**Kick-off: tool changer gearbox with double arm**

Our customers who build vertical machining centres want a bolt-on unit that swaps a tool between the spindle and the side magazine. We will build about 300 a year.

**Tools.** CAT40 holders, up to 7 kg each, 500 mm apart and parallel to a vertical change axis midway between them. Shank and pull stud reach 95 mm up into the spindle and must be out before the tool moves sideways. After unclamping, a holder may still resist with 200 N. Play at a gripped tool: 1 mm at most.

**Time and duty.** The arm's motion takes no more than 2.5 s, apart from the machine's clamping. One change a minute, two shifts a day. Between changes the arm parks at least 50° off the line of the tools.

**Machine.** The column pad has four M16 holes, 433 mm across by 250 mm high. The change axis stands 115 mm off the pad and 89 mm inside one column of holes. The pad ends 110 mm below the lower holes, and the spindle nose lies 184 mm below them. The unit's body and cables may stand 220 mm off the pad. Mass limit is 150 kg, for the customers' hoists.

**Supply.** 380 V three-phase at 60 Hz, with 24 V for signals. The motor must be replaceable from any supplier's catalogue.

**Surroundings.** Coolant and chips. If power fails in mid-change, both tools stay held, and a fitter must be able to finish the change by hand.

**Cost.** Works cost of 3,500 dollars.

**Our shop.** We machine and assemble machine-tool units in small batches, and buy castings. After hardening we can grind only round and flat surfaces. Our gear hobber feeds only along the work's axis.

**Design reasoning**

**What one change asks of the drive**

The arm has to swing onto both tools, draw them down, turn half a revolution, push them up and swing away. Two motions share one axis, and their order must never slip.

Two servo axes would do it, but two motors with amplifiers and a control that keeps them in step eat too far into 3,500 dollars. I take one standard brake motor and one camshaft that makes one turn per change. The order is then cut into steel, and a power failure cannot upset it.

The motions overlap to save time. The half turn starts when the lever has drawn the tools 96 mm, and ends with them still 99 mm out, so the 95 mm shanks are never dragged sideways.

**A cam that lies flat**

One cam carries both motions. Globoidal tracks in its rim drive six rollers on a turret. A closed groove in its lower face rocks a lever, which slides the output shaft through the turret on a spline. Two separate cams would need a longer shaft and a second piece to time.

The cam is 260 mm across. Standing on edge to the pad it would break the 220 mm limit, so its shaft points away from the pad, and worm wheel, lever and cam stack up in a case 177 mm deep.

Six rollers stand 60° apart. The approach of 60° is one pitch and the exchange of 180° is three, so every dwell finds rollers in the same places. Eight rollers would need 90° to satisfy the parking angle.

The lever is there because a follower moved directly by the face would need 115 mm of radial throw, and from the 36 mm bore to the rim there are only 112 mm. The lever's arms are 74 and 213 mm, so the groove needs about 40 mm. It drives both ways and sets both ends of the stroke, without a return spring or stop. The lever's tip roller runs in a ring groove on the shaft, which leaves the shaft free to turn.

**Speed and torque**

A 30:40 belt and a 40:1 worm give 53.3:1. At 1,720 rpm the camshaft makes 32.25 rpm, or 1.86 s a turn. That leaves 0.6 s for starts and stops. A worm alone would need 53 teeth and a wheel of 213 mm pitch diameter instead of 161.

Drawing out takes 76° of the cam. At its steepest the shaft moves 1.76 × 115 / 1.326 = 153 mm per radian, so 400 N on both tools needs 61 N m, less what the arm's own weight gives on the way down. A 0.37 kW motor gives 2.05 N m, and 2.05 × 53.3 × 0.7 = 76 N m at the camshaft, if I assume 70% efficiency. Pushing up, I lift roughly 31 kg: 304 N × 0.17 m = 52 N m. The half turn asks most. Two tools and the arm have about 1.02 kg m², and bringing them up to speed peaks at 5.46 × 1.02 × π² / (0.61² × 2.06) = 72 N m, where 5.46 is the modified sine's peak of speed times acceleration. A 0.25 kW motor would give about 52, well short of that. With inertia, pushing up loads the shaft with about 465 N, so I size lever, collar and pivot for 500 N.

The motor is an IEC 71 B5 frame with a spring brake of 4 N m. Flats on its rear shaft take a spanner.

**Holding a tool that wants to leave**

The claw wraps half of the holder and is open in the direction of swing. A ridge, 2.6 mm wide at its tip, sits in the holder's V groove and carries the weight, and a key enters the drive slot. As the half turn slows, at about 47 rad/s², the tool pushes toward the opening with 7 × 0.25 × 47 = 82 N. A spring plunger with a blunt cone bears on it, but the spring gives only some 50 to 65 N with a holder seated.

A stronger spring would load every approach. Instead, a second spring raises a tapered pin behind the plunger as the arm leaves the case. The taper is about 1 in 5, 5.4° a side, which should wedge without slipping back. At home the pin meets the front guide's face, is pushed in, and frees the plunger.

**Play**

The cam is set 0.06 mm nearer the turret than it is cut, so in a dwell two rollers pinch a rib. What remains is mainly the spline. Shaft and turret are paired for 0.02 to 0.05 mm of backlash on a 16.5 mm radius, which is 0.3 to 0.76 mm at the tool. The guide bush's clearance adds about 0.1 mm. At full stroke 42 of the spline's 47 mm are still engaged.

Eccentric bearing caps shift the camshaft 0.26 mm either way to set that mesh. The worm's cartridge does the same by 0.14 mm.

**Materials and what we cannot grind**

Case, cover and motor seat are sand-cast grey iron. Welded boxes would need many plates and bosses fitted by hand, and 300 a year pays for patterns. Case walls are 11 to 24 mm after 1° of draft, and the roof is 12 mm. Another 10 mm on walls and roof would add about 25 kg and pass the mass limit.

The cam's tracks and the worm's thread need a hard skin, but we cannot correct them after hardening. I choose 31CrMoV9, milled or cut to size, nitrided and polished, because nitriding distorts little. Each track flank has 0.03 mm of play. The working faces of collar and pivot pin are round or flat, so they can be case-hardened and ground.

The worm wheel is CuSn12 bronze and throated, to bear along lines. Our hobber cannot feed radially, so its teeth are milled on five axes. Cartridges, bearing caps and front guide are turned from C45; shaft, turret, lever, arm and claws are 42CrMo4.

Bearings, cam followers, belt, pulleys, seals, sensors and the arm's clamp ring are bought. Cam and worm run in 6.8 litres of oil. The worm's and turret's bearings stand above the oil in service, so their cartridges hold grease behind lip seals.

**Putting it together**

1. The cam, keyed to its shaft, goes into the case from below and is pushed aside. The turret with its rollers enters and the two are meshed.
2. The output shaft with its collar slides in from the arm's end, then the front guide.
3. Lever and pivot pin go in, then the worm wheel, then the cover, on sealant and two dowels.
4. The worm cartridge is built on the bench and pushed in while the worm turns.
5. The motor seat slides in to slacken the belt, then out to tension it.
6. Sensor tube, targets and sensors follow. The arm goes on after them, turned to a gauge and held by the keyless clamp ring.

**Check against the brief**

- Motion within 2.5 s: to be tested; 1.86 s at running speed leaves 0.6 s for starts and stops, and the half turn's 72 N m comes close to the 76 available. Run-up and braking times are still to be calculated, and 72 N m needs 66% efficiency.
- 200 N per holder: met, 61 N m against 76, on the assumed efficiency.
- Shank out before sideways motion: met, 96 mm against 95. The margin is thin.
- Parking angle: met, 60° against 50°.
- Play at the tool: missed on the ramps, where the tracks slant by up to 43° and, with the rollers on a 41 mm radius, add 0.06 / cos 43° / 41 × 250 = 0.5 mm, and the worm's 0.2 mm of backlash up to 0.2 / 80.5 × 2.68 × 250 = 1.7 mm, so it can reach about 3 mm. In the dwells, where tools are gripped and seated, it stays within about 0.9 mm if pairing keeps the backlash to 0.05. Before release the spline must be paired closer, the cam's tracks and the worm wheel milled for less play, all at extra cost, and the play measured, unless the customers answer that 1 mm need not hold while the tools swing clear of their sockets. The model still has the present, larger play in spline, tracks and worm wheel. With the tracks as they are, a spline at 0.02 mm and a worm without backlash would still leave 0.3 + 0.1 + 0.5 = 0.9 mm.
- 220 mm off the pad: met; the case is 177 and the motor's cable about 200.
- Column interface: met by four slotted feet, 433 by 250 mm apart, with the change axis 115 mm off the pad and 89 mm inside the slots; the arm swings below the pad's edge, its hub clearing it by 10 mm. The claws hold the tools 500 mm apart, gripping 11 mm below the spindle nose.
- 150 kg: met, 133 kg.
- Supply and catalogue motor: met, 380 V at 60 Hz, 24 V sensors and an IEC 71 B5 frame, with the brake and the flatted second shaft end ordered as options.
- Power failure: the brake holds, 4 N m against the weight's 52 / 53.3 = 1 N m, and the rear shaft allows finishing by hand once the brake is released. The pins should keep the tools in; the wedge is to be tested.
- Coolant, chips and duty: seals, a wiper and drained spring cups are provided; tightness and wear to be tested, and the life of rollers and bearings to be calculated for 960 changes a day.
- Cost: not costed; castings, machining and bought parts have yet to be priced against the 3,500 dollars. One motor, cast iron, C45 and bought bearings serve it. The milled worm wheel works against it; radial hobbing would be far cheaper.

Three weak spots stay open. There is no slip clutch, so a jam loads the lever's roller seats with the stalled motor; they must be checked for its stall torque, or a torque limiter added. The safety pins wedge only some 6 to 12 mm into the stroke; until then the spring holds alone, with the shank still in its socket. Whether that keeps a 7 kg holder in must be worked out, or the pin's cone made to bite sooner. And the dwell for unclamping is 10° of cam, 52 ms at speed, so the brake must act quickly and evenly. Its delay and run-on need working out from the maker's data, and the cam a longer dwell if they don't fit.

design.py (build123d, millimetres) builds the pieces and their assembly, and ends with product, the parts list, where each made piece names the folder of its shop programs. Its other words: bodies: what moves as one, the first standing still; joins: how the copies of a body hold; joints: a tree, each at 0 in the pose drawn; stops: copies that meet at the end of a range; couples: gears, screws, belts and cables; followers: pushed along until they touch; springs: their two ends; order: each copy with the way it comes from, and how far; show: about six seconds of the product at work; stands: false if it is held, hung or bolted down; mounted: what a wall, door or bench holds; pushed: stays until it is moved on; edge: stands at a table's edge; part_of: the larger machine; in_place: wound, tied or threaded where it sits; carries: the load of its use; yearly: how many are made in a year; spec: the ratings, loads, sizes and flows of such a product; harnesses: wires and cables with their ends, holds and runs, cut to length; fills: oil, gas, sand, potting or vacuum in a vessel, not drawn. Part 1 of 3:

FILE: design.py
"""Cam-driven tool changer gearbox with a double arm for CAT40 tools, lying on its feet with the arm at home."""

import math

from build123d import *


# Case: x = 0 on the output axis, y = 0 on the motor's face
CASE_H, CASE_RIGHT, CASE_LEFT, CASE_FAR, NOSE_Y, NOSE_LEFT = 177, 64, -319, 327, 378, -68
OUTLINE = [(CASE_RIGHT, 0), (CASE_RIGHT, NOSE_Y - 4), (NOSE_LEFT, NOSE_Y - 4), (-235, CASE_FAR), (CASE_LEFT, CASE_FAR), (CASE_LEFT, 0)]
WALLS, ROOF, DRAFT = [14, 14, 15, 15, 15, 24], 12, 1  # one wall to each side of the outline
SLOPE, FACE_STOCK = math.tan(math.radians(DRAFT)), 6
CORNER, CORNER_X, END_BEVEL = 25, -291, 1.5
FOOT_H, FOOT_OUT, FOOT_SLOT, FOOT_Y, GUSSET_H = 26, 46, (34, 17), (40, 290), 14
FOOT_SPANS = [(-FACE_STOCK, 90, 112), (CASE_FAR, 246, 206)]  # along y: square end, other end, end of the gusset
LIFT_HOLES, FILLER, SIGHT, SIDE_PORT, DRAIN = [(-296, 157), (42, 37)], (-260, 144), (153, 149), (132, 84), (40, 48)
LABEL, LABEL_AT = (55, 41, 0.5), (106, 130)
PLUG_L, SIGHT_PLUG, BIG_PLUG, SMALL_PLUG = 10, (26.441, 1.814), (20.955, 1.814), (13.157, 1.337)  # R3/4, R1/2 and R1/4 in parallel Rp ports, drawn without their taper
COVER_Z, RIM, LAND, LAND_Z = (1, 14), 9, 27, 36  # cover let into the underside
COVER_SCREWS = [(-205, 19), (-137, 19), (-55, 19), (15, 19), *[(45, y) for y in (65, 160, 255, 345)], (-45, 355), (-130, 336.5), (-215, 313), (-292, 308), *[(-300, y) for y in (220, 135, 50)]]
COVER_DOWELS, COVER_JACKS = [(45, 110), (-300, 265)], [(45, 207), (-300, 178)]
DOWEL_SLOT = (10, 8.02)  # the first dowel places the cover; the second, in this slot, only keeps it from turning

# Cam, rollers and lever: one turn of the cam is one tool change
AXIS_Z, CAM_X, CAM_Y = 115, -160, 165
CAM_R, CAM_W, THROAT, HUB_BORE, TRACK_FLOOR, GROOVE_DEEP = 130, 52, 36, 36, 48.5, 13
CAM_Z = AXIS_Z - CAM_W / 2
ROLLER_D, ROLLER_W, STUD_D, STUD_L, ROLLERS, TURRET_FLAT = 20, 12, 10, 13, 6, 34
TRACK_PLAY, GROOVE_PLAY, COLLAR_PLAY = 0.03, 0.03, 0.4  # a flank of the rim's tracks and of the face groove; in the collar, where the arm's weight always bears one way
RIB_SET = 2 * TRACK_PLAY  # the cam runs this much nearer to the turret than it is cut, so two rollers pinch the rib between them
STROKE, GRIP_SWING, LEVER_SWING = 115, 60, 31.2
SWINGS = [(10, 58, GRIP_SWING), (122, 240, 180), (302, 350, -GRIP_SWING)]  # cam angle from, to; degrees of the arm
LIFTS = [(68, 144, LEVER_SWING), (222, 290, -LEVER_SWING)]
PIVOT = (CAM_X - 50, CAM_Y + 100)
LEVER_L = (STROKE - COLLAR_PLAY) / 2 / math.sin(math.radians(LEVER_SWING / 2))
LEVER_ROLLER = Vector(74, 0).rotate(Axis.Z, -18.5)
LEVER_Z, LEVER_WEB_Z, LEVER_TIP_Z, LEVER_KNEE, LEVER_STEP = (54, 87), 68, 74.5, 145, 172
LEVER_BOSS, LEVER_TIP, PIVOT_HEAD, PIVOT_SEAT = 40, 28, 83, 9.5
COLLAR_Y = PIVOT[1] - STROKE / 2

# Worm drive and belt
MODULE, WHEEL_TEETH, WORM_PD, WORM_X, WORM_Z, WHEEL_W, WORM_HALF, WORM_TIP_GAP = 4, 40, 35, CAM_X - 98, 56, 22, 30, 3
HELIX = math.degrees(math.asin(MODULE / WORM_PD))
AXIAL_MODULE = MODULE / math.cos(math.radians(HELIX))
WORM_OD, WORM_ROOT, WORM_LEAD = WORM_PD + 2 * MODULE, WORM_PD - 2.5 * MODULE, math.pi * AXIAL_MODULE
WHEEL_OD, WHEEL_THROAT, WHEEL_HUB, WHEEL_TOP, WORM_BACKLASH = 172, 13.5, 56, 82, 0.2
BELT_PITCH, BELT_TEETH, BELT_W, BELT_CENTRES, BELT_Y, WORM_PULLEY, MOTOR_PULLEY = 5, 85, 20, 124.75, -24.5, 40, 30  # HTD 5M
PULLEY_W = BELT_W + 5
MOTOR_Z, MOTOR_Y = 90, -52
BELT_ANGLE = math.degrees(math.asin((MOTOR_Z - WORM_Z) / BELT_CENTRES))
MOTOR_X = WORM_X + BELT_CENTRES * math.cos(math.radians(BELT_ANGLE))
MOTOR_FLANGE, MOTOR_CIRCLE, MOTOR_SPIGOT, MOTOR_SHAFT, MOTOR_BOLTS = 160, 130, 110, 14, range(30, 360, 90)  # IEC 71 B5
MOTOR_BODY, MOTOR_L, BOX_AT, BOX_SIZE = 124, 273, (-92, 25, 139), (90, 74)
SEAT_PLATE, SEAT_T, SEAT_FLANGE_T, SEAT_BODY, SEAT_BORE, SEAT_BOLTS, SEAT_SLOT, SEAT_WINDOW = (130, 156), 10, 9, 118, 98, (84, 130), 32, (70, 13, 39)
SEAT_SLIDE, SEAT_RELIEF = (SEAT_SLOT - 9) / 2, (108, 5.5)

# Bearings: bore, outside, width, inner ring, outer ring, roller, rollers
CAM_BEARING, WORM_BEARING, TURRET_BEARING = (30, 62, 17.25, 16, 14, 7.5, 16), (25, 52, 16.25, 15, 13, 6.3, 16), (55, 90, 23, 23, 17.5, 8, 24)
CAM_SPAN, WORM_SPAN, TURRET_SPAN = (37, CAM_Z + CAM_W), (18, 100), (14, 90)  # the backs of the inner rings
WORM_GREASE_SEAL, TURRET_GREASE_SEAL = (35, 52, 7), (70, 90, 10)  # these bearings stand above the oil, and are packed with grease for life
WORM_NOSE, TURRET_NOSE = (60, WORM_SPAN[1] + 1 + WORM_GREASE_SEAL[2]), (98, TURRET_SPAN[1] + 1 + TURRET_GREASE_SEAL[2])
SLIP, LEAD_IN = 0.08, 2  # H8/f7 on the spigots; the cone at the mouth of their bores
ECCENTRIC = 1  # turning both caps moves the camshaft 0.26 either way, and turning its cartridge the worm 0.14
CAP_D, CAP_T, CAP_SPIGOT, CAP_L, CAP_THREAD, CAP_SCREW_R, CAP_SCREWS = 120, 12, 84, 33, 72, 49, range(0, 360, 90)
CUP_BACK = CASE_H - CAM_SPAN[1] - CAM_BEARING[2]
WORM_FLANGE, WORM_FLANGE_Y, WORM_SPIGOT, WORM_SCREW_R, WORM_SCREWS = 106, (-5, 7), 64, 42, range(45, 360, 90)
TURRET_FLANGE, TURRET_FLANGE_T, TURRET_SPIGOT, TURRET_SCREW_R, TURRET_SCREWS = 144, 16, 104, 64, (45, 135, 195, 255, 315)
TURRET_FLANGE_FLAT = CASE_H - AXIS_Z
GUIDE_D, GUIDE_Y, GUIDE_SPIGOT, GUIDE_SCREW_R, GUIDE_SCREWS = 124, 400, 84, 52, range(7, 360, 90)
BUSH_D, BUSH_Y, SHAFT_SEAL = 62, (350, 382), (49.96, 60, 7)  # U-cup and wiper have the same sizes
SPLINE_MODULE, SPLINE_TEETH, SPLINE_BACKLASH, SPLINE_L, SPLINE_Y, TURRET_END, SET_SCREW_R = 1.5, 22, 0.07, 163, (110, 157), 176, 27  # backlash as cut, before nitriding swells the flanks
SHAFT_D, SHAFT_END, ARM_SEAT, CLAMP_D = 50, 500, 40, 65
CAM_KEY, WHEEL_KEY, PULLEY_KEY = (10, 8, 45), (10, 8, 40), (5, 5, 20)  # DIN 6885
KEY_DEEP, KEY_CORNER = HUB_BORE / 2 + 3.3, 0.3

# Sensor tube
TUBE_D, TUBE_BORE, TUBE_Y, TUBE_FLANGE, TUBE_FLANGE_T, TUBE_SCREW_R, TUBE_SCREWS = 92, 80, (-206, -10), 118, 10, 52, range(0, 360, 90)
HEAD_D, HEAD_BORE, HEAD_Y, HEAD_FLAT, HEAD_SCREW_Y, HEAD_SCREWS = 103, 84, (-283, -192), 49, -198, range(62, 360, 120)
LID_T, LID_SCREW_R, LID_SCREWS = 3, 47, range(78, 360, 120)
SENSOR_Y, SENSOR_X, SENSOR_L, SENSOR_THREAD = (-219, -242, -265), 38, 53, 40
ROD_D, TARGET_R, TARGET_W, TARGET_HUB, TARGET_T = 20, 36, 14, 36, 10
TARGET_HALF = math.degrees(math.asin(TARGET_W / 2 / TARGET_R))
TARGET_EDGES = [(GRIP_SWING - 1, TARGET_HALF), (1, -TARGET_HALF), (2, TARGET_HALF)]  # timed by an edge: grip and home come on 1 degree before the arm is there, brake goes off 2 before home
TARGET_ANGLES = [edge + half for edge, half in TARGET_EDGES]

# Arm: z = 0 on the face toward the case
ARM_Y, ARM_END, ARM_W, ARM_T, HUB_D, HUB_L, CLAMP_DEEP = 475, 206, 75, 25, 90, 65, 28
TOOL_R, CLAW_R, RIDGE_R, RIDGE_TIP, RIDGE_Z = 250, 32, 28.5, 2.6, -10  # CAT40: flange 63.55; 60 degree groove, 72.72 over 7 mm pins, cleared by 0.2 a flank, 11.1 from the spindle's nose
CLAW_TAIL, CLAW_T, CLAW_HEAD_Z, CLAW_BACK, CLAW_END, CLAW_STEP = 147, 12, (-ARM_T, -3), -43, 291, 213
CLAW_SCREWS, CLAW_DOWELS = [(172, -10), (200, -10), (158, -29), (186, -29)], [(158, -10), (200, -29)]
CLAW_DOWEL_HOLE = 6.03  # stock oversize reamer: the dowels are tight in the arm, and any claw slips over them
KEY_W, KEY_NOSE, KEY_REACH, KEY_Z = 22, 15.9, 25.5, (-14, -8)  # CAT40 drive slot 16.1, floor at 25; the spindle's key passes above it
PLUNGER_Y, PLUNGER_D, STEM_D, PLUNGER_HEAD, PLUNGER_STROKE = 19, 16, 12, 25, 10
PLUNGER_TAIL, SPRING_X, STOP_X, HEAD_X, TIP_X = 54, (85, 145), 170, 218, 229.5
FORK, STOP_L, STOP_DOG = (7.4, 7), 16, (5.5, 4)  # the slot in the plunger's tail; the stop screw and its point
PIN_X, PIN_D, PIN_BODY, PIN_Z, PIN_STROKE, PIN_SPRING_Z = 47, 7, 12, (-35, -17), 14, -50
PIN_CONE = (9.6, 12)  # 1 in 5, self-locking: it wedges the plunger anywhere from 2.4 to 3.9 back, and a seated holder leaves it about 3 back
CUP_D, CUP_THREAD, CUP_TAP, CUP_DRAIN, END_CAP = 40, 18, 10, 4, (76, 6)
PLUNGER_SPRING, PIN_SPRING = (1.6, 15.6, 14, 88), (0.9, 11, 9, 40)  # wire, outside, coils, free length

HEADS = {4: 7, 5: 8.5, 6: 10, 8: 13, 12: 18}  # ISO 4762
PITCHES = {4: 0.7, 5: 0.8, 6: 1, 8: 1.25, 10: 1.5, 12: 1.75}


def seal_groove(d, z):
    """Steps of the groove for a 3 mm O-ring that begins at z on a spigot of d."""
    return (d, z), (d - 4.8, z + 4)


# Turned pieces: outside and bore, each as its starting z and then (diameter, up to z, chamfer if not 0.5)
CAMSHAFT = [20, (30.015, 35.5), (29, 37.5), (HUB_BORE + 0.02, WHEEL_TOP), (48, CAM_Z), (HUB_BORE + 0.02, 140.5), (29, 142.5), (30.015, 158)], None
WHEEL = [CAM_SPAN[0] - WORM_Z, (WHEEL_HUB, -WHEEL_W / 2), (WHEEL_OD, WHEEL_W / 2, 0), (WHEEL_HUB, WHEEL_TOP - WORM_Z)], [CAM_SPAN[0] - WORM_Z, (HUB_BORE, WHEEL_TOP - WORM_Z)]
WORM = [-49, (16.99, BELT_Y + PULLEY_W / 2, 1), (20, 5, 0.4), (25, 17, 1), (22.6, 20), (25.015, 36), (24.4, 82), (25.015, 98), (24, WORM_SPAN[1]), (WORM_GREASE_SEAL[0], WORM_NOSE[1] + 1, 1),
        (24.4, CAM_Y - WORM_HALF), (WORM_OD, CAM_Y + WORM_HALF, 2)], None
CAP = ([0, (CAP_D, CAP_T), *seal_groove(CAP_SPIGOT - SLIP, 17), (CAP_SPIGOT - SLIP, CAP_L)], [0, (CAP_THREAD, 8), (CAP_THREAD + 0.6, 11), (CAM_BEARING[1], CAP_L)])
ADJUSTER = [0, (CAP_THREAD, 8), (59, 12), (61.9, 14), (58.8, 16.7), (61.9, CUP_BACK)], None
ADJUSTER_RECESS = (52, 3)
WORM_CARTRIDGE = ([WORM_FLANGE_Y[0], (WORM_FLANGE, WORM_FLANGE_Y[1]), *seal_groove(WORM_SPIGOT - SLIP, 14), (WORM_SPIGOT - SLIP, WORM_SPAN[1]), WORM_NOSE],
                  [WORM_FLANGE_Y[0], (52, WORM_SPAN[0] + WORM_BEARING[2]), (46, WORM_SPAN[1] - WORM_BEARING[2]), (52, WORM_NOSE[1])])
TURRET_CARTRIDGE = ([0, (TURRET_FLANGE, TURRET_FLANGE_T), *seal_groove(TURRET_SPIGOT - SLIP, 44), (TURRET_SPIGOT - SLIP, TURRET_SPAN[1]), TURRET_NOSE],
                    [0, (90, TURRET_SPAN[0] + TURRET_BEARING[2]), (82, TURRET_SPAN[1] - TURRET_BEARING[2]), (90, TURRET_NOSE[1])])
TURRET = ([-2, (55, 12.5, 1.2), (52, 16.5), (55.02, 39), (54.4, 65), (55.02, 88), (54, TURRET_SPAN[1]), (TURRET_GREASE_SEAL[0], TURRET_END, 1)],
          [-2, (40, SPLINE_Y[0]), (31.2, SPLINE_Y[1]), (38, TURRET_END)])
SHAFT = [0, (SPLINE_MODULE * (SPLINE_TEETH + 2), SPLINE_L, 0), (28.5, COLLAR_Y - 30), (40, COLLAR_Y - 19, 1), (37.6, COLLAR_Y - 15.5), (41.98, COLLAR_Y + 14), (41, COLLAR_Y + 16),
         (SHAFT_D - 0.04, ARM_Y - HUB_L, 1), (ARM_SEAT - 1, ARM_Y - HUB_L + 2), (ARM_SEAT - 0.02, SHAFT_END)], None
COLLAR = [-16, (75, -(ROLLER_D + COLLAR_PLAY) / 2), (54, (ROLLER_D + COLLAR_PLAY) / 2), (75, 16)], [-16, (42, 16)]
PIVOT_PIN = [32, (17.98, LEVER_Z[0], 2), (24.96, PIVOT_HEAD - 2), (24, PIVOT_HEAD + 0.1), (32, LEVER_Z[1])], None
GUIDE = ([BUSH_Y[0], *seal_groove(GUIDE_SPIGOT - SLIP, 366), (GUIDE_SPIGOT - SLIP, NOSE_Y), (GUIDE_D, GUIDE_Y, 1)],
         [BUSH_Y[0], (BUSH_D, BUSH_Y[1]), (SHAFT_SEAL[1], BUSH_Y[1] + SHAFT_SEAL[2] + 1), (SHAFT_D + 0.5, GUIDE_Y - SHAFT_SEAL[2]), (SHAFT_SEAL[1], GUIDE_Y)])  # a land backs the U-cup
BUSH = [BUSH_Y[0], (BUSH_D + 0.09, BUSH_Y[1])], [BUSH_Y[0], (SHAFT_D + 0.11, BUSH_Y[1])]  # pressing closes the bore by 0.08
TUBE = [TUBE_Y[0], (TUBE_D - 0.1, HEAD_Y[1]), (TUBE_D - 0.1, TUBE_Y[1], 4)], [TUBE_Y[0], (TUBE_BORE, TUBE_Y[1], 0)]  # the weld fills the bevel flush, clear of the screws' heads
ROD_SEAL, ROD_SEAL_Y = (ROD_D, 35, 8), -11
FLANGE = ([-14, (TUBE_BORE - 0.3, -TUBE_FLANGE_T), (TUBE_FLANGE, 0), *seal_groove(TURRET_BEARING[1] - SLIP, 3), (TURRET_BEARING[1] - SLIP, 10)],
          [-14, (ROD_D + 4, ROD_SEAL_Y), (ROD_SEAL[1], ROD_SEAL_Y + ROD_SEAL[2]), (78, 10)])
HEAD = [HEAD_Y[0], (HEAD_D, HEAD_Y[1])], [HEAD_Y[0], (HEAD_BORE, TUBE_Y[0]), (TUBE_D, HEAD_Y[1])]
ROD = [SENSOR_Y[2] - 10, (ROD_D, 0, 1), (9.4, 3), (12, 18, 1)], None
SAFETY_PIN = [(PIN_BODY / 2 - 0.56, PIN_Z[0]), (PIN_BODY / 2 - 0.06, PIN_Z[0] + 0.5), (PIN_BODY / 2 - 0.06, PIN_Z[1] - PIN_CONE[1]), (PIN_CONE[0] / 2, PIN_Z[1]), (PIN_D / 2 - 0.06, PIN_Z[1]),
              (PIN_D / 2 - 0.06, ARM_Y - GUIDE_Y - 0.5), (PIN_D / 2 - 0.56, ARM_Y - GUIDE_Y)]  # radius, z
CUP = [PIN_SPRING_Z - 4, (CUP_D, -ARM_T - 9, 1), (22, -ARM_T), (CUP_THREAD - 1.6, -ARM_T + 2), (CUP_THREAD, -ARM_T + 7.5)], None
PLUNGER = [(STEM_D / 2 - 0.6, PLUNGER_TAIL), (STEM_D / 2 - 0.1, PLUNGER_TAIL + 0.5), (STEM_D / 2 - 0.1, SPRING_X[1]), (PLUNGER_D / 2 - 0.06, SPRING_X[1]), (PLUNGER_D / 2 - 0.06, HEAD_X),
           (PLUNGER_HEAD / 2, HEAD_X), (PLUNGER_HEAD / 2, HEAD_X + 1), (1, TIP_X - 0.5)]  # radius, z


def contour(steps, way=1):
    """(radius, z) along a stepped outside (way 1) or bore (way -1), its sharp corners chamfered."""
    points, z, steps = [], steps[0], steps[1:]
    for k, (d, end, *edge) in enumerate(steps):
        drops = [way * (d - steps[n][0]) / 2 if 0 <= n < len(steps) else 9 for n in (k - 1, k + 1)]
        first, last = [min(edge[0] if edge else 0.5, drop) if drop > 0.45 else 0 for drop in drops]
        points += [(d / 2 - way * first, z), (d / 2, z + first), (d / 2, end - last), (d / 2 - way * last, end)]
        z = end
    return [p for k, p in enumerate(points) if k == 0 or math.dist(p, points[k - 1]) > 1e-6]


def revolved(points):
    with BuildPart() as body:
        with BuildSketch(Plane.XZ):
            Polygon(*points, align=None)
        revolve(axis=Axis.Z)
    return body.part


def solid_of(points):
    return revolved([(0, points[0][1]), *points, (0, points[-1][1])])


def turned(outside, bore=None):
    return solid_of(contour(outside)) - solid_of(contour(bore, -1)) if bore else solid_of(contour(outside))


def drill(d, deep):
    """A hole from z = 0 downward at each current location."""
    Cylinder(d / 2, deep, align=(Align.CENTER, Align.CENTER, Align.MAX), mode=Mode.SUBTRACT)


def tap(d, deep):
    drill(d, deep)
    drill(d - PITCHES[d], deep + 2 * PITCHES[d])


def lead_in(d, z, way=1):
    """(radius, z) of the 30 degree cone that eases an O-ring into a bore of d whose mouth is at z."""
    return [(d / 2 + LEAD_IN * math.tan(math.radians(30)), z), (d / 2, z + way * LEAD_IN)]


def centre_holes(steps):
    with Locations(Pos(0, 0, steps[0]), Pos(0, 0, steps[-1][1]) * UNDER):
        Cone(2.5, 0, 4.33, align=(Align.CENTER, Align.CENTER, Align.MIN), mode=Mode.SUBTRACT)


def hexagon(across):
    with BuildSketch() as shape:
        RegularPolygon(across / 2, 6, major_radius=False)
    return shape.sketch


def socket(across, z, deep):
    extrude(Pos(0, 0, z) * hexagon(across), -deep, mode=Mode.SUBTRACT)


def circle_of(r, angles, z, centre=(0, 0)):
    """Places on a bolt circle for screws that go in toward +z; the angles run anticlockwise as seen on their heads."""
    return [Pos(*centre) * Rot(0, 0, -a) * Pos(r, 0, z) * Rot(180, 0, 0) for a in angles]


def spokes(r, angles, z):
    """Places round the z axis that look outward."""
    return [Rot(0, 0, -a) * Pos(r, 0, z) * Rot(0, 90, 0) for a in angles]


def inset(walls):
    """The case's outline with each side moved inward."""
    walls = walls if isinstance(walls, list) else [walls] * len(OUTLINE)
    sides = [(Vector(b) - Vector(a)).normalized() for a, b in zip(OUTLINE, OUTLINE[1:] + OUTLINE[:1])]
    corners = [Vector(p) + (sides[k] * walls[k - 1] - sides[k - 1] * walls[k]) / sides[k - 1].cross(sides[k]).Z for k, p in enumerate(OUTLINE)]
    return [(p.X, p.Y) for p in corners]


def rounded(points, r):
    with BuildSketch() as shape:
        Polygon(*points, align=None)
        fillet(shape.vertices(), r)
    return shape.sketch


# Frames and places
AFT, FORE, UNDER, RIGHT = Rot(-90, 0, 0), Rot(90, 0, 0), Rot(180, 0, 0), Rot(0, 90, 0)  # z toward the arm, the motor, the floor, +x
OUTPUT, CAM_AXIS, WORM_AXIS = Pos(0, 0, AXIS_Z) * AFT, Pos(CAM_X, CAM_Y), Pos(WORM_X, 0, WORM_Z) * AFT
CAPS = [CAM_AXIS * Pos(0, 0, CASE_H) * Rot(0, 180, 0), CAM_AXIS * Pos(0, 0, COVER_Z[0])]
LEVER = Pos(*PIVOT) * Rot(0, 0, -LEVER_SWING / 2)
MOTOR, SEAT = Pos(MOTOR_X, MOTOR_Y, MOTOR_Z) * FORE, Pos(MOTOR_X, 0, MOTOR_Z) * FORE
BELT = Pos(WORM_X, BELT_Y, WORM_Z) * FORE * Rot(0, 0, BELT_ANGLE)
ARM = Pos(0, ARM_Y, AXIS_Z) * FORE
ENDS = [Rot(0, 0, 0), Rot(0, 0, 180)]
PLUNGER_AXIS = Pos(0, PLUNGER_Y, RIDGE_Z) * RIGHT
STOP_AT = Pos(STOP_X, PLUNGER_Y, -ARM_T) * UNDER
ROLLER_ANGLES = range(30, 360, 360 // ROLLERS)
SEAT_SPOTS = [(i * SEAT_BOLTS[0] / 2, j * SEAT_BOLTS[1] / 2) for i in (-1, 1) for j in (-1, 1)]
FOOT_SIDES = [(CASE_RIGHT, 1), (CASE_LEFT, -1)]
FOOT_SLOTS = [(x + way * 25, y) for x, way in FOOT_SIDES for y in FOOT_Y]
FOOT_DOWELS = [(x + way * 30, y + (32 if y < CAM_Y else -28)) for x, way in FOOT_SIDES for y in FOOT_Y]
FOOT_JACKS = [(x + way * 35, y + (-24 if y < CAM_Y else 24)) for x, way in FOOT_SIDES for y in FOOT_Y]


def on_side(y, z):
    return Pos(CASE_RIGHT - z * SLOPE, y, z) * Rot(0, 90 - DRAFT, 0)


def case_block(stock=0):
    """The outside of the casting, with stock on its top and its underside."""
    with BuildPart() as block:
        with BuildSketch(Plane.XY.offset(-stock)):
            Polygon(*inset([0, 0, 0, 0, 0, -FACE_STOCK]), align=None)
            with Locations((CASE_RIGHT, NOSE_Y + FACE_STOCK)):
                Rectangle(CASE_RIGHT - NOSE_LEFT + 3, 20, align=Align.MAX)
        extrude(amount=CASE_H + 2 * stock, taper=DRAFT)
        with BuildSketch(Plane.XZ.offset(10)):
            Polygon((CORNER_X + 10, CASE_H + 10), (CORNER_X - 2 * CORNER, CASE_H + 10), (CORNER_X - 2 * CORNER, CASE_H - 2 * CORNER), align=None)
        extrude(amount=-NOSE_Y, mode=Mode.SUBTRACT)
        for x, way in FOOT_SIDES:
            for square, other, gusset in FOOT_SPANS:
                for high, points in ((FOOT_H, [(-8, square), (FOOT_OUT, square), (FOOT_OUT, other), (-8, other)]),
                                     (GUSSET_H, [(-8, square), (FOOT_OUT - 8, (square + other) / 2), (FOOT_OUT - 8, other), (-8, gusset)])):
                    with BuildSketch(Plane.XY.offset(-stock)):
                        Polygon(*[(x + way * u, y) for u, y in points[::way if square < other else -way]], align=None)
                    extrude(amount=high + stock, taper=DRAFT)
    return block.part


def case_body(stock=0):
    """The block between its two machined end faces. Their sides are cast with a small bevel, so that facing leaves no sharp edge."""
    with BuildPart() as body:
        add(case_block(stock))
        with Locations((0, NOSE_Y / 2)):
            Box(1000, NOSE_Y + stock, 1000, mode=Mode.INTERSECT)
        chamfer([e for e in body.faces().filter_by(Axis.Y).edges() if 1 < e.center().Z < CASE_H - 1], END_BEVEL + stock / 2)
    return body.part


def case_room():
    """The cored inside of the case, between the bosses of its bores and lifting holes."""
    with BuildPart() as room:
        with BuildSketch(Plane.XY.offset(LAND_Z)):
            Polygon(*inset(WALLS), align=None)
        extrude(amount=CASE_H - ROOF - LAND_Z)
        chamfer(room.edges().group_by(Axis.Z)[-1].sort_by(Axis.X)[0], 17)
        fillet(room.edges(), 6)
        with BuildSketch(Plane.XY.offset(COVER_Z[1])):
            add(rounded(inset(LAND), 10))
        extrude(amount=LAND_Z - COVER_Z[1] + 6)
        for place, d, high in ((CAPS[0], CAP_D + 10, 30), (OUTPUT, TURRET_FLANGE + 4, 60), (WORM_AXIS, WORM_FLANGE, 33), *[(Pos(x, 0, z) * AFT, 36, 35) for x, z in LIFT_HOLES]):
            add(place * solid_of(contour([0, (d, high, 4)])), mode=Mode.SUBTRACT)
    return room.part


def make_case():
    with BuildPart() as case:
        add(case_body())
        add(case_room(), mode=Mode.SUBTRACT)
        with BuildSketch():
            add(rounded(inset(RIM), 12))
        extrude(amount=COVER_Z[1], mode=Mode.SUBTRACT)
        for place, seats in CASE_SEATS:
            with Locations(place * UNDER):
                for seat in seats:
                    drill(*seat)
            add(place * solid_of(lead_in(seats[1][0], seats[0][1])), mode=Mode.SUBTRACT)
        add(OUTPUT * solid_of(lead_in(GUIDE_SPIGOT, NOSE_Y, -1)), mode=Mode.SUBTRACT)
        for d, deep, places in CASE_TAPS:
            with Locations(*places):
                tap(d, deep)
        with Locations(*[Pos(*p, COVER_Z[1]) * UNDER for p in COVER_DOWELS]):
            drill(8, 12)
        for (d, pitch), place in PORTS:
            with Locations(place):
                drill(d, PLUG_L + 6)
                drill(d - pitch, 26)
        with BuildSketch():
            with Locations(*FOOT_SLOTS):
                SlotOverall(*FOOT_SLOT)
            with Locations(*FOOT_DOWELS):
                Circle(4)
            with Locations(*FOOT_JACKS):
                Circle(5)
        extrude(amount=FOOT_H, mode=Mode.SUBTRACT)
    return case.part


CAP_SEAT = [(CAP_D + 0.6, CAP_T), (CAP_SPIGOT, 35)]
CASE_SEATS = [(CAPS[0] * Pos(0, ECCENTRIC), CAP_SEAT), (WORM_AXIS * Pos(0, ECCENTRIC), [(WORM_FLANGE + 0.6, WORM_FLANGE_Y[1]), (WORM_SPIGOT, 40)]),
              (OUTPUT, [(TURRET_FLANGE + 0.6, TURRET_FLANGE_T), (TURRET_SPIGOT, TURRET_END + 2), (GUIDE_SPIGOT, NOSE_Y)])]  # bored on past the rollers, to clear them by 4
CAP_TAPS = circle_of(CAP_SCREW_R, CAP_SCREWS, CAP_T, (0, ECCENTRIC))
WORM_TAPS = [WORM_AXIS * p for p in circle_of(WORM_SCREW_R, WORM_SCREWS, WORM_FLANGE_Y[1], (0, ECCENTRIC))]
TURRET_TAPS = [OUTPUT * p for p in circle_of(TURRET_SCREW_R, TURRET_SCREWS, TURRET_FLANGE_T)]
GUIDE_TAPS = [OUTPUT * p * UNDER for p in circle_of(GUIDE_SCREW_R, GUIDE_SCREWS, NOSE_Y)]
COVER_TAPS = [Pos(*p, COVER_Z[1]) * UNDER for p in COVER_SCREWS]
SEAT_TAPS = [SEAT * Pos(*p) for p in SEAT_SPOTS]
CASE_TAPS = [(6, 12.5, [CAPS[0] * p for p in CAP_TAPS]), (8, 14, COVER_TAPS), (8, 15, WORM_TAPS), (6, 13, TURRET_TAPS), (6, 12, GUIDE_TAPS), (8, 16, SEAT_TAPS),
             (12, 23, [Pos(x, 0, z) * FORE for x, z in LIFT_HOLES])]  # M12 for DIN 580 eye bolts
PORTS = [(BIG_PLUG, Pos(FILLER[0], 0, FILLER[1]) * FORE), (SMALL_PLUG, on_side(*SIDE_PORT)), (SMALL_PLUG, Pos(DRAIN[0], NOSE_Y, DRAIN[1]) * AFT),
         (SIGHT_PLUG, on_side(*SIGHT))]  # filler, spare port, drain, and the sight glass, whose middle is the oil's level


COVER_BOSSES = [((CAM_X, CAM_Y + ECCENTRIC), CAP_D + 12, 31), (PIVOT, LEVER_BOSS + 4, LEVER_Z[0])]


def cover_outline(stock=0):
    return rounded(inset(RIM + 1 - stock), 12 + stock)


def dowel_slot():
    """It lies along the line between the cover's two dowels."""
    (x0, y0), (x1, y1) = COVER_DOWELS
    with BuildSketch() as slot:
        with Locations((x1, y1)):
            SlotOverall(*DOWEL_SLOT, rotation=math.degrees(math.atan2(y1 - y0, x1 - x0)))
    return slot.sketch


def cover_bosses(stock=0):
    with BuildPart() as bosses:
        for at, d, top in COVER_BOSSES:
            top += stock * (at == PIVOT)
            with Locations(at):
                add(solid_of([(d / 2 + 3, COVER_Z[1]), (d / 2 + 1, COVER_Z[1] + 1), (d / 2, COVER_Z[1] + 3), (d / 2 - 1.2, top)]))
    return bosses.part


def make_cover():
    """Closes the underside, and carries the lower cap and the lever's pivot."""
    with BuildPart() as cover:
        extrude(Pos(0, 0, COVER_Z[0]) * cover_outline(), COVER_Z[1] - COVER_Z[0])
        add(cover_bosses())
        with Locations(CAPS[1] * Pos(0, ECCENTRIC) * UNDER):
            for seat in CAP_SEAT:
                drill(*seat)
        add(CAPS[1] * Pos(0, ECCENTRIC) * solid_of(lead_in(CAP_SPIGOT, CAP_T)), mode=Mode.SUBTRACT)
        with Locations(*[CAPS[1] * p for p in CAP_TAPS]):
            tap(6, 12.5)
        with Locations(*[Pos(*p, COVER_Z[0]) * UNDER for p in COVER_SCREWS + [PIVOT]]):
            drill(14, 8.5)
            drill(9, LEVER_Z[0])
        with Locations(Pos(*PIVOT, COVER_Z[0]) * UNDER):  # larger, for a bonded seal
            drill(15, PIVOT_SEAT)
        with Locations(*[(*p, COVER_Z[1]) for p in COVER_DOWELS[:1] + COVER_JACKS]):  # two M8 screws jack it off
            drill(8, COVER_Z[1])
        extrude(dowel_slot(), COVER_Z[1], mode=Mode.SUBTRACT)
        with Locations((*PIVOT, LEVER_Z[0])):
            drill(18, 24)
    return cover.part


def arc_slots(r, screws, ends, width):
    with BuildSketch() as slots:
        for a in screws:
            SlotArc(Edge.make_circle(r, Plane.XY.shift_origin((0, ECCENTRIC, 0)), a + ends[0], a + ends[1]), width)
    return slots.sketch


CAP_SLOTS, WORM_SLOTS = (CAP_SCREW_R, CAP_SCREWS, (-15, 15)), (WORM_SCREW_R, WORM_SCREWS, (-8, 8))  # each flange is drawn at the middle of its adjustment
CAP_JACKS, WORM_JACKS = circle_of(CAP_SCREW_R, (45, 225), 0, (0, ECCENTRIC)), circle_of(WORM_SCREW_R, (0, 180), WORM_FLANGE_Y[0], (0, ECCENTRIC))
ADJUSTER_HOLES, ADJUSTER_LOCKS = [circle_of(32, (a, a + 180), 0) for a in (0, 90)]


def make_bearing_cap():
    with BuildPart() as cap:
        with Locations((0, ECCENTRIC)):
            add(turned(CAP[0]))
        add(solid_of(contour(CAP[1], -1)), mode=Mode.SUBTRACT)
        extrude(arc_slots(*CAP_SLOTS, 11.5), 6.5, mode=Mode.SUBTRACT)
        extrude(arc_slots(*CAP_SLOTS, 6.6), CAP_T, mode=Mode.SUBTRACT)
        with Locations(*CAP_JACKS):
            drill(6, CAP_T)
    return cap.part


def make_bearing_adjuster():
    with BuildPart() as adjuster:
        add(turned(*ADJUSTER))
        with Locations((0, 0, CUP_BACK)):
            drill(*ADJUSTER_RECESS)
        with Locations(*ADJUSTER_HOLES):  # for a pin spanner
            drill(4, 5)
        with Locations(*ADJUSTER_LOCKS):  # M4 set screws bear on the cap's shoulder and jam the thread
            drill(4, ADJUSTER[0][1][1])
    return adjuster.part


def keyway(key, d, z):
    """Place of a key that lies on +x in a shaft of d: its underside, its length along the shaft."""
    return Pos(d / 2 - {10: 5, 5: 3}[key[0]], 0, z) * RIGHT


CAM_KEY_AT, WHEEL_KEY_AT, PULLEY_KEY_AT = keyway(CAM_KEY, HUB_BORE, AXIS_Z - 0.5), keyway(WHEEL_KEY, HUB_BORE, (CAM_SPAN[0] + WHEEL_TOP) / 2), keyway(PULLEY_KEY, 17, BELT_Y)


def make_key(wide, high, long):
    with BuildPart() as key:
        with BuildSketch():
            SlotOverall(long, wide)
        extrude(amount=high)
    return key.part


def hub_keyway(wide, reach):
    Box(reach, wide, 200, align=(Align.MIN, Align.CENTER, Align.CENTER), mode=Mode.SUBTRACT)


def make_camshaft():
    with BuildPart() as shaft:
        add(turned(*CAMSHAFT))
        centre_holes(CAMSHAFT[0])
        add([CAM_KEY_AT * make_key(*CAM_KEY), WHEEL_KEY_AT * make_key(*WHEEL_KEY)], mode=Mode.SUBTRACT)
    return shaft.part


def modified_sine(t):
    t = min(max(t, 0), 1)
    if t > 0.5:
        return 1 - modified_sine(1 - t)
    wave = math.sin(4 * math.pi * t) / 4 if t < 1 / 8 else 9 / 4 * math.sin((4 * t + 1) * math.pi / 3) - 2
    return (math.pi * t - wave) / (4 + math.pi)


def travel(moves, angle):
    """How far the follower has gone at this angle of the cam."""
    turns, angle = divmod(angle, 360)
    return sum(by * (turns + modified_sine((angle - start) / (end - start))) for start, end, by in moves)


def rim_point(angle, home, r, side):
    """A point on the flank of a globoidal track, r from the turret's axis; home: where its roller stands at rest."""
    def centre(a, r):
        swing = math.radians(home - travel(SWINGS, a))
        return Vector(RIB_SET - CAM_X - r * math.cos(swing), 0, r * math.sin(swing)).rotate(Axis.Z, -a)

    across = (centre(angle, r + 1) - centre(angle, r)).cross(centre(angle + 0.01, r) - centre(angle - 0.01, r)).normalized()
    return centre(angle, r) + across * side * (ROLLER_D / 2 + TRACK_PLAY)


def rim_track(home):
    near = [a for a in range(-240, 240, 2) if abs(home - travel(SWINGS, a)) < 76]
    radii = (THROAT - 4, (THROAT - 4 + TRACK_FLOOR) / 2, TRACK_FLOOR)
    flanks = [[Edge.make_spline([rim_point(a, home, r, side) for r in radii], parameters=radii) for side in (1, -1)] for a in range(near[0], near[-1] + 1, 2)]
    walls = Solid.make_loft([Wire([left, Edge.make_line(left @ 1, right @ 1), right, Edge.make_line(right @ 0, left @ 0)]) for left, right in flanks])
    return Solid(Shell([*walls.faces(), *[Face.make_surface_from_curves(*flanks[k]) for k in (0, -1)]])).fix()


def groove_point(angle, side):
    """A point on the outer (1) or inner (-1) flank of the face groove."""
    def centre(a):
        return (Vector(PIVOT) - Vector(CAM_X, CAM_Y) + LEVER_ROLLER.rotate(Axis.Z, travel(LIFTS, a) - LEVER_SWING / 2)).rotate(Axis.Z, -a)

    across = (centre(angle + 0.01) - centre(angle - 0.01)).normalized().rotate(Axis.Z, 90)
    return centre(angle) + across * side * (ROLLER_D / 2 + GROOVE_PLAY)


def make_cam():
    """Globoidal tracks in the rim swing the arm, and the groove in the face lifts it."""
    with BuildPart() as cam:
        Cylinder(CAM_R, CAM_W)
        Torus(-CAM_X, THROAT, mode=Mode.SUBTRACT)
        add(solid_of(contour([-CAM_W / 2, (HUB_BORE, CAM_W / 2)], -1)), mode=Mode.SUBTRACT)
        with BuildSketch():
            RectangleRounded(KEY_DEEP, CAM_KEY[0], KEY_CORNER, align=(Align.MIN, Align.CENTER))
        extrude(amount=CAM_W / 2, both=True, mode=Mode.SUBTRACT)
        with BuildSketch(Plane.XY.offset(-CAM_W / 2)):
            for side, mode in ((1, Mode.ADD), (-1, Mode.SUBTRACT)):
                with BuildLine():
                    Spline([groove_point(a, side) for a in range(0, 360, 2)], periodic=True)
                make_face(mode=mode)
        extrude(amount=GROOVE_DEEP, mode=Mode.SUBTRACT)
        for home in (-30, 30, 90):
            add(rim_track(home), mode=Mode.SUBTRACT)
    return cam.part


def spline_flanks(tip, thinner, count):
    """So many points on each 20 degree involute flank of the spline, from its base circle to the radius tip; a tooth lies on +x."""
    pitch, angle = SPLINE_MODULE * SPLINE_TEETH / 2, math.radians(20)
    base, half = pitch * math.cos(angle), (math.pi * SPLINE_MODULE / 2 - thinner) / 2 / pitch + math.tan(angle) - angle
    rolls = [math.tan(math.acos(base / tip)) * k / (count - 1) for k in range(count)]
    return [[Vector(base * math.hypot(1, t), 0).rotate(Axis.Z, 360 * k / SPLINE_TEETH + side * math.degrees(half - t + math.atan(t))) for t in rolls[::-side]]
            for k in range(SPLINE_TEETH) for side in (-1, 1)]


def spline_face(tip, thinner):
    flanks, root = spline_flanks(tip, thinner, 7), SPLINE_MODULE * (SPLINE_TEETH / 2 - 1.25)
    with BuildSketch() as section:
        with BuildLine():
            for before, rising, falling in zip(flanks[-1:] + flanks[1::2], flanks[::2], flanks[1::2]):
                Polyline(before[-1], before[-1].normalized() * root, rising[0].normalized() * root, rising[0])
                Spline(rising)
                RadiusArc(rising[-1], falling[0], -tip)
                Spline(falling)
        make_face()
    return section.face()


def wheel_gap(z):
    """The section at z of a gap on -x in the worm wheel, as the worm's thread rolls it out."""
    centres, pitch, rake = CAM_X - WORM_X, AXIAL_MODULE * WHEEL_TEETH / 2, math.tan(math.radians(20))
    deepest = math.sqrt((WORM_OD / 2 + MODULE / 4) ** 2 - z ** 2)

    def thread(u, side):
        half = (WORM_LEAD - WORM_TIP_GAP + WORM_BACKLASH) / 2 - (math.hypot(u, z) - WORM_ROOT / 2) * rake
        return side * half - WORM_LEAD * math.atan2(z, u) / math.tau

    def flank(u, side):
        touch = (centres - u - pitch) * 0.002 / (thread(u + 0.001, side) - thread(u - 0.001, side))
        return Vector(u - centres, touch, z).rotate(Axis.Z, math.degrees((touch - thread(u, side)) / pitch))

    left, right = [[flank(deepest + (centres - WHEEL_OD / 2 - 0.5 - deepest) * k / 5, side) for k in range(6)] for side in (1, -1)]
    root = Vector(deepest - centres, 0, z).rotate(Axis.Z, -math.degrees((thread(deepest, 1) + thread(deepest, -1)) / 2 / pitch))
    return Wire([Edge.make_spline(left), Edge.make_line(left[-1], right[-1]), Edge.make_spline(right[::-1]), Edge.make_three_point_arc(right[0], root, left[0])])


def make_worm_wheel():
    """Throated, so that it bears on the worm along lines."""
    gap = Solid.make_loft([wheel_gap(k * (WHEEL_W + 1) / 6) for k in range(-3, 4)])
    with BuildPart() as wheel:
        add(turned(*WHEEL))
        Torus(CAM_X - WORM_X, WHEEL_THROAT, mode=Mode.SUBTRACT)
        with PolarLocations(0, WHEEL_TEETH, 180 / WHEEL_TEETH):
            add(gap, mode=Mode.SUBTRACT)
        hub_keyway(WHEEL_KEY[0], KEY_DEEP)
    return wheel.part


def make_worm_shaft():
    deep = (WORM_OD - WORM_ROOT) / 2 + 1
    mouth = WORM_TIP_GAP / 2 + deep * math.tan(math.radians(20))
    with BuildSketch(Plane.XZ) as gap:
        Polygon((WORM_ROOT / 2, -WORM_TIP_GAP / 2), (WORM_ROOT / 2 + deep, -mouth), (WORM_ROOT / 2 + deep, mouth), (WORM_ROOT / 2, WORM_TIP_GAP / 2), align=None)
    turn = sweep(gap.sketch, Helix(WORM_LEAD, WORM_LEAD, WORM_ROOT / 2), is_frenet=True)
    with BuildPart() as worm:
        add(Rot(0, 0, 90) * turned(*WORM))
        centre_holes(WORM[0])
        for k in range(-3, 3):
            add(Pos(0, 0, CAM_Y + k * WORM_LEAD) * turn, mode=Mode.SUBTRACT)
        add(PULLEY_KEY_AT * make_key(*PULLEY_KEY), mode=Mode.SUBTRACT)
    return worm.part


def make_worm_cartridge():
    with BuildPart() as cartridge:
        with Locations((0, ECCENTRIC)):
            add(turned(WORM_CARTRIDGE[0]))
        add(solid_of(contour(WORM_CARTRIDGE[1], -1)), mode=Mode.SUBTRACT)
        for width, deep in ((14.5, 8.5), (9, WORM_FLANGE_Y[1] - WORM_FLANGE_Y[0])):
            extrude(Pos(0, 0, WORM_FLANGE_Y[0]) * arc_slots(*WORM_SLOTS, width), deep, mode=Mode.SUBTRACT)
        with Locations(*WORM_JACKS):
            drill(8, WORM_FLANGE_Y[1] - WORM_FLANGE_Y[0])
    return cartridge.part


def seat_block(stock=0):
    with BuildPart() as block:
        with BuildSketch(Plane.XY.offset(-stock)):
            RectangleRounded(*SEAT_PLATE, 4)
        extrude(amount=SEAT_T + 2 * stock)
        Cylinder(SEAT_BODY / 2, -MOTOR_Y, align=(Align.CENTER, Align.CENTER, Align.MIN))
        with Locations((0, 0, -MOTOR_Y - SEAT_FLANGE_T)):
            Cylinder(MOTOR_FLANGE / 2, SEAT_FLANGE_T + stock, align=(Align.CENTER, Align.CENTER, Align.MIN))
        fillet([e for e in block.edges().filter_by(GeomType.CIRCLE) if abs(e.radius - SEAT_BODY / 2) < 0.01 and e.center().Z > 2 * SEAT_T], 4)
        Cylinder(SEAT_BORE / 2, 200, mode=Mode.SUBTRACT)
        with Locations(Rot(0, 0, 180 + BELT_ANGLE) * Pos(0, 0, SEAT_WINDOW[1])):  # window for the belt
            Box(MOTOR_FLANGE, SEAT_WINDOW[0], SEAT_WINDOW[2] - SEAT_WINDOW[1], align=(Align.MIN, Align.CENTER, Align.MIN), mode=Mode.SUBTRACT)
    return block.part


MOTOR_HOLES = [Rot(0, 0, a) * Pos(MOTOR_CIRCLE / 2, 0) for a in MOTOR_BOLTS]


SEAT_RELIEF_AT = (WORM_X - MOTOR_X + SEAT_SLIDE, WORM_Z - ECCENTRIC - MOTOR_Z)


def make_motor_seat():
    with BuildPart() as seat:
        add(seat_block())
        with Locations(Pos(*SEAT_RELIEF_AT) * UNDER):  # passes over the worm cartridge's flange
            drill(*SEAT_RELIEF)
        with Locations((0, 0, -MOTOR_Y)):
            drill(MOTOR_SPIGOT, 4)
            with Locations(*MOTOR_HOLES):
                drill(8, SEAT_T)
        with BuildSketch():
            with Locations(*SEAT_SPOTS):
                SlotOverall(SEAT_SLOT, 9)
        extrude(amount=SEAT_T, mode=Mode.SUBTRACT)
    return seat.part


TURRET_FLATS = spokes(TURRET_FLAT, ROLLER_ANGLES, CAM_Y)
TURRET_SET_SCREWS = [p * UNDER for p in circle_of(SET_SCREW_R, ROLLER_ANGLES, TURRET_END)]
TURRET_VENT = spokes(TURRET_GREASE_SEAL[0] / 2, [0], TURRET_NOSE[1] + 4)[0]
SPLINE_HOLE = (SHAFT[0][1][0] / 2 + 0.2, 0)


def make_turret():
    """Splined sleeve whose six rollers run in the cam's rim."""
    with BuildPart() as turret:
        add(turned(*TURRET))
        extrude(Pos(0, 0, SPLINE_Y[0]) * spline_face(*SPLINE_HOLE), SPLINE_Y[1] - SPLINE_Y[0], dir=(0, 0, 1), mode=Mode.SUBTRACT)
        with Locations(*TURRET_FLATS):
            Box(2 * (TURRET_END - CAM_Y), 30, 5, align=(Align.CENTER, Align.CENTER, Align.MIN), mode=Mode.SUBTRACT)
            drill(STUD_D, 22)
        with Locations(*TURRET_SET_SCREWS):
            drill(6, TURRET_END - CAM_Y)
        with Locations(TURRET_VENT):  # lets air in and out behind the sliding shaft, between the grease seal and the oil
            drill(5, 18)
    return turret.part


TUBE_TAPS = circle_of(TUBE_SCREW_R, TUBE_SCREWS, 0)


def make_turret_cartridge():
    with BuildPart() as cartridge:
        add(turned(*TURRET_CARTRIDGE))
        add(solid_of(lead_in(TURRET_BEARING[1], 0)), mode=Mode.SUBTRACT)
        with Locations((TURRET_FLANGE_FLAT, -TURRET_FLANGE_FLAT)):  # flats, flush with the case's side and top
            Box(200, 200, 300, align=(Align.MAX, Align.MIN, Align.CENTER), mode=Mode.INTERSECT)
        with Locations(*circle_of(TURRET_SCREW_R, TURRET_SCREWS, 0)):
            drill(11, 7)
            drill(6.6, TURRET_FLANGE_T)
        with Locations(*TUBE_TAPS):
            tap(5, 11.5)
    return cartridge.part


def make_output_shaft():
    with BuildPart() as shaft:
        add(turned([0, *SHAFT[0][2:]]))
        extrude(spline_face(SHAFT[0][1][0] / 2, SPLINE_BACKLASH), SPLINE_L, dir=(0, 0, 1))
        with Locations(UNDER, Pos(0, 0, SHAFT_END)):
            tap(12, 30)
    return shaft.part


def make_collar():
    return turned(*COLLAR)


def lever_outline():
    with BuildSketch() as outline:
        with BuildLine():
            CenterArc((0, 0), LEVER_BOSS / 2, 0, 360)
            CenterArc(LEVER_ROLLER, 15, 0, 360)
            CenterArc((LEVER_L, 0), LEVER_TIP / 2, 0, 360)
        make_hull()
    return outline.sketch


LEVER_STUDS = [Pos(LEVER_ROLLER.X, LEVER_ROLLER.Y, LEVER_Z[1]), Pos(LEVER_L, 0, LEVER_TIP_Z)]
LEVER_TAPS = [stud * Pos(0, 0, -STUD_L / 2) * way * Pos(0, 0, STUD_D / 2 + 10) for stud, way in zip(LEVER_STUDS, (FORE, RIGHT))]


def make_lever():
    """The cam's face groove rocks it, and its tip slides the output shaft."""
    with BuildPart() as lever:
        extrude(Pos(0, 0, LEVER_Z[0]) * lever_outline(), LEVER_Z[1] - LEVER_Z[0], dir=(0, 0, 1))
        with BuildSketch(Plane.XY.offset(LEVER_Z[0])):  # room for the worm wheel
            Rectangle(2 * LEVER_KNEE, 100)
            Circle(LEVER_BOSS / 2, mode=Mode.SUBTRACT)
        extrude(amount=LEVER_WEB_Z - LEVER_Z[0], mode=Mode.SUBTRACT)
        with Locations((LEVER_STEP, 0, LEVER_TIP_Z)):  # room for the collar
            Box(100, 100, 20, align=(Align.MIN, Align.CENTER, Align.MIN), mode=Mode.SUBTRACT)
        with Locations((0, 0, LEVER_Z[1])):
            drill(33, LEVER_Z[1] - PIVOT_HEAD)
            drill(28, 40)
        with Locations(*LEVER_STUDS):
            drill(STUD_D, 40)
        with Locations(*LEVER_TAPS):  # set screws lock the rollers' studs
            drill(6, 13)
    return lever.part


def make_pivot_pin():
    with BuildPart() as pin:
        add(turned(*PIVOT_PIN))
        with Locations(Pos(0, 0, PIVOT_PIN[0][0]) * UNDER):
            tap(8, 16)
    return pin.part


def make_front_guide():
    with BuildPart() as guide:
        add(turned(*GUIDE))
        with Locations(*[p * UNDER for p in circle_of(GUIDE_SCREW_R, GUIDE_SCREWS, GUIDE_Y)]):
            drill(11, 7)
            drill(6.6, GUIDE_Y - NOSE_Y)
    return guide.part


def make_guide_bush():
    return turned(*BUSH)


def make_sensor_tube():
    return turned(*TUBE)


def make_tube_flange():
    """Its spigot and the rod's seal, which are turned after welding, keep the oil out of the sensor tube."""
    with BuildPart() as flange:
        add(turned(*FLANGE))
        with PolarLocations(TUBE_SCREW_R, len(TUBE_SCREWS)):
            drill(5.5, TUBE_FLANGE_T)
    return flange.part

HEAD_TAPS, LID_TAPS = spokes(HEAD_D / 2, HEAD_SCREWS, HEAD_SCREW_Y), circle_of(LID_SCREW_R, LID_SCREWS, HEAD_Y[0])
SENSOR_SEATS = [Pos(HEAD_FLAT, 0, y) * RIGHT for y in SENSOR_Y]
TIMING_HOLES = [spokes(HEAD_D / 2, [270 - half], y)[0] for y, (_, half) in zip(SENSOR_Y, TARGET_EDGES)]


def make_sensor_head():
    with BuildPart() as head:
        add(turned(*HEAD))
        with Locations(SENSOR_SEATS[1]):
            Box(SENSOR_Y[0] - SENSOR_Y[2] + 24, 50, 5, align=(Align.CENTER, Align.CENTER, Align.MIN), mode=Mode.SUBTRACT)
        with Locations(*SENSOR_SEATS):  # M12 x 1
            drill(12, 10)
        with Locations(*TIMING_HOLES):  # a key reaches a flag's set screw while its edge is at the sensor
            drill(8, 12)
        with Locations(*HEAD_TAPS):
            drill(5, 8)
        with Locations(*LID_TAPS):
            tap(4, 9)
    return head.part


def make_lid():
    with BuildPart() as lid:
        Cylinder(HEAD_D / 2, LID_T, align=(Align.CENTER, Align.CENTER, Align.MAX))
        with Locations(*circle_of(LID_SCREW_R, LID_SCREWS, -LID_T)):
            drill(4.5, LID_T)
    return lid.part


TOMMY_HOLE = spokes(ROD_D / 2, [0], (SENSOR_Y[1] + SENSOR_Y[2]) / 2)[0]


def make_target_rod():
    with BuildPart() as rod:
        add(turned(*ROD))
        with Locations(TOMMY_HOLE):  # for tightening it
            drill(6, ROD_D)
    return rod.part


TARGET_SCREW = spokes(TARGET_HUB / 2, [270], 0)[0]


def make_target():
    """Flag that passes a sensor."""
    with BuildPart() as target:
        with BuildSketch():
            Circle(TARGET_R)
            Rectangle(2 * TARGET_R, TARGET_W, mode=Mode.INTERSECT)
            Circle(TARGET_HUB / 2)
            fillet([v for v in vertices() if abs(v.X) < TARGET_HUB / 2 and abs(v.Y) > 1], 5)
            Circle(ROD_D / 2 + 0.05, mode=Mode.SUBTRACT)
        extrude(amount=TARGET_T / 2, both=True)
        with Locations(TARGET_SCREW):
            drill(6, 12)
    return target.part


def make_rating_plate():
    with BuildPart() as label:
        with BuildSketch():
            RectangleRounded(*LABEL[:2], 2)
        extrude(amount=LABEL[2])
    return label.part


def arm_outline():
    with BuildSketch() as outline:
        Rectangle(2 * ARM_END, ARM_W)
        Circle(HUB_D / 2)
        fillet([v for v in vertices() if abs(v.X) < HUB_D / 2 and abs(v.Y) > 1], 11)
        fillet([v for v in vertices() if abs(v.X) > HUB_D], 0.5)
    return outline.sketch


def claw_seat():
    with BuildSketch() as seat:
        with Locations((CLAW_TAIL - 0.2, 0.2)):
            RectangleRounded(100, 60, 7, align=(Align.MIN, Align.MAX))
    return seat.sketch


def make_arm():
    with BuildPart() as arm:
        extrude(arm_outline(), -ARM_T)
        Cylinder(HUB_D / 2, HUB_L, align=(Align.CENTER, Align.CENTER, Align.MIN))
        Hole(ARM_SEAT / 2)
        with Locations(Pos(0, 0, -ARM_T) * UNDER):
            drill(CLAMP_D, CLAMP_DEEP)
        for end in ENDS:
            extrude(end * claw_seat(), -CLAW_T, mode=Mode.SUBTRACT)
            with Locations(*[end * Pos(*p) for p in CLAW_SCREWS + CLAW_DOWELS]):
                drill(6, ARM_T)
            with Locations(end * PLUNGER_AXIS * Pos(0, 0, ARM_END)):
                drill(PLUNGER_D, ARM_END - SPRING_X[0])
                with Locations((0, 0, SPRING_X[0] - ARM_END)):  # the drill's point seats the spring
                    Cone(0, PLUNGER_D / 2, 0.3 * PLUNGER_D, align=(Align.CENTER, Align.CENTER, Align.MAX), mode=Mode.SUBTRACT)
                drill(STEM_D, ARM_END - PLUNGER_TAIL + PLUNGER_STROKE + 2)
            with Locations(end * STOP_AT):
                drill(8, ARM_T + RIDGE_Z)
            with Locations(end * Pos(PIN_X, PLUNGER_Y, -ARM_T) * UNDER):
                drill(PIN_D, ARM_T)
                drill(PIN_BODY, ARM_T + PIN_Z[1] + PIN_STROKE)
                drill(CUP_THREAD, CUP_TAP)
                drill(CUP_THREAD - 1.5, CUP_TAP + 2.5)
    return arm.part


def claw_outline(r):
    with BuildSketch() as outline:
        Polygon((CLAW_TAIL, 0), (CLAW_TAIL, -ARM_W / 2), (HEAD_X, -ARM_W / 2), (HEAD_X + 10, CLAW_BACK), (CLAW_END - 18, CLAW_BACK), (CLAW_END, CLAW_BACK + 18),
                (CLAW_END, -5), (CLAW_END - 5, 0), align=None)
        fillet(outline.vertices().sort_by_distance((CLAW_TAIL, 0, 0))[0], 8)
        fillet(outline.vertices().sort_by_distance((HEAD_X, -ARM_W / 2, 0))[0], 10)
        with Locations((TOOL_R, 0)):
            Circle(r, mode=Mode.SUBTRACT)
    return outline.sketch


RIDGE_FOOT = RIDGE_TIP / 2 + (CLAW_R - RIDGE_R) * math.tan(math.radians(30))
KEY_SCREW = Pos(TOOL_R, (CLAW_BACK - CLAW_R) / 2)
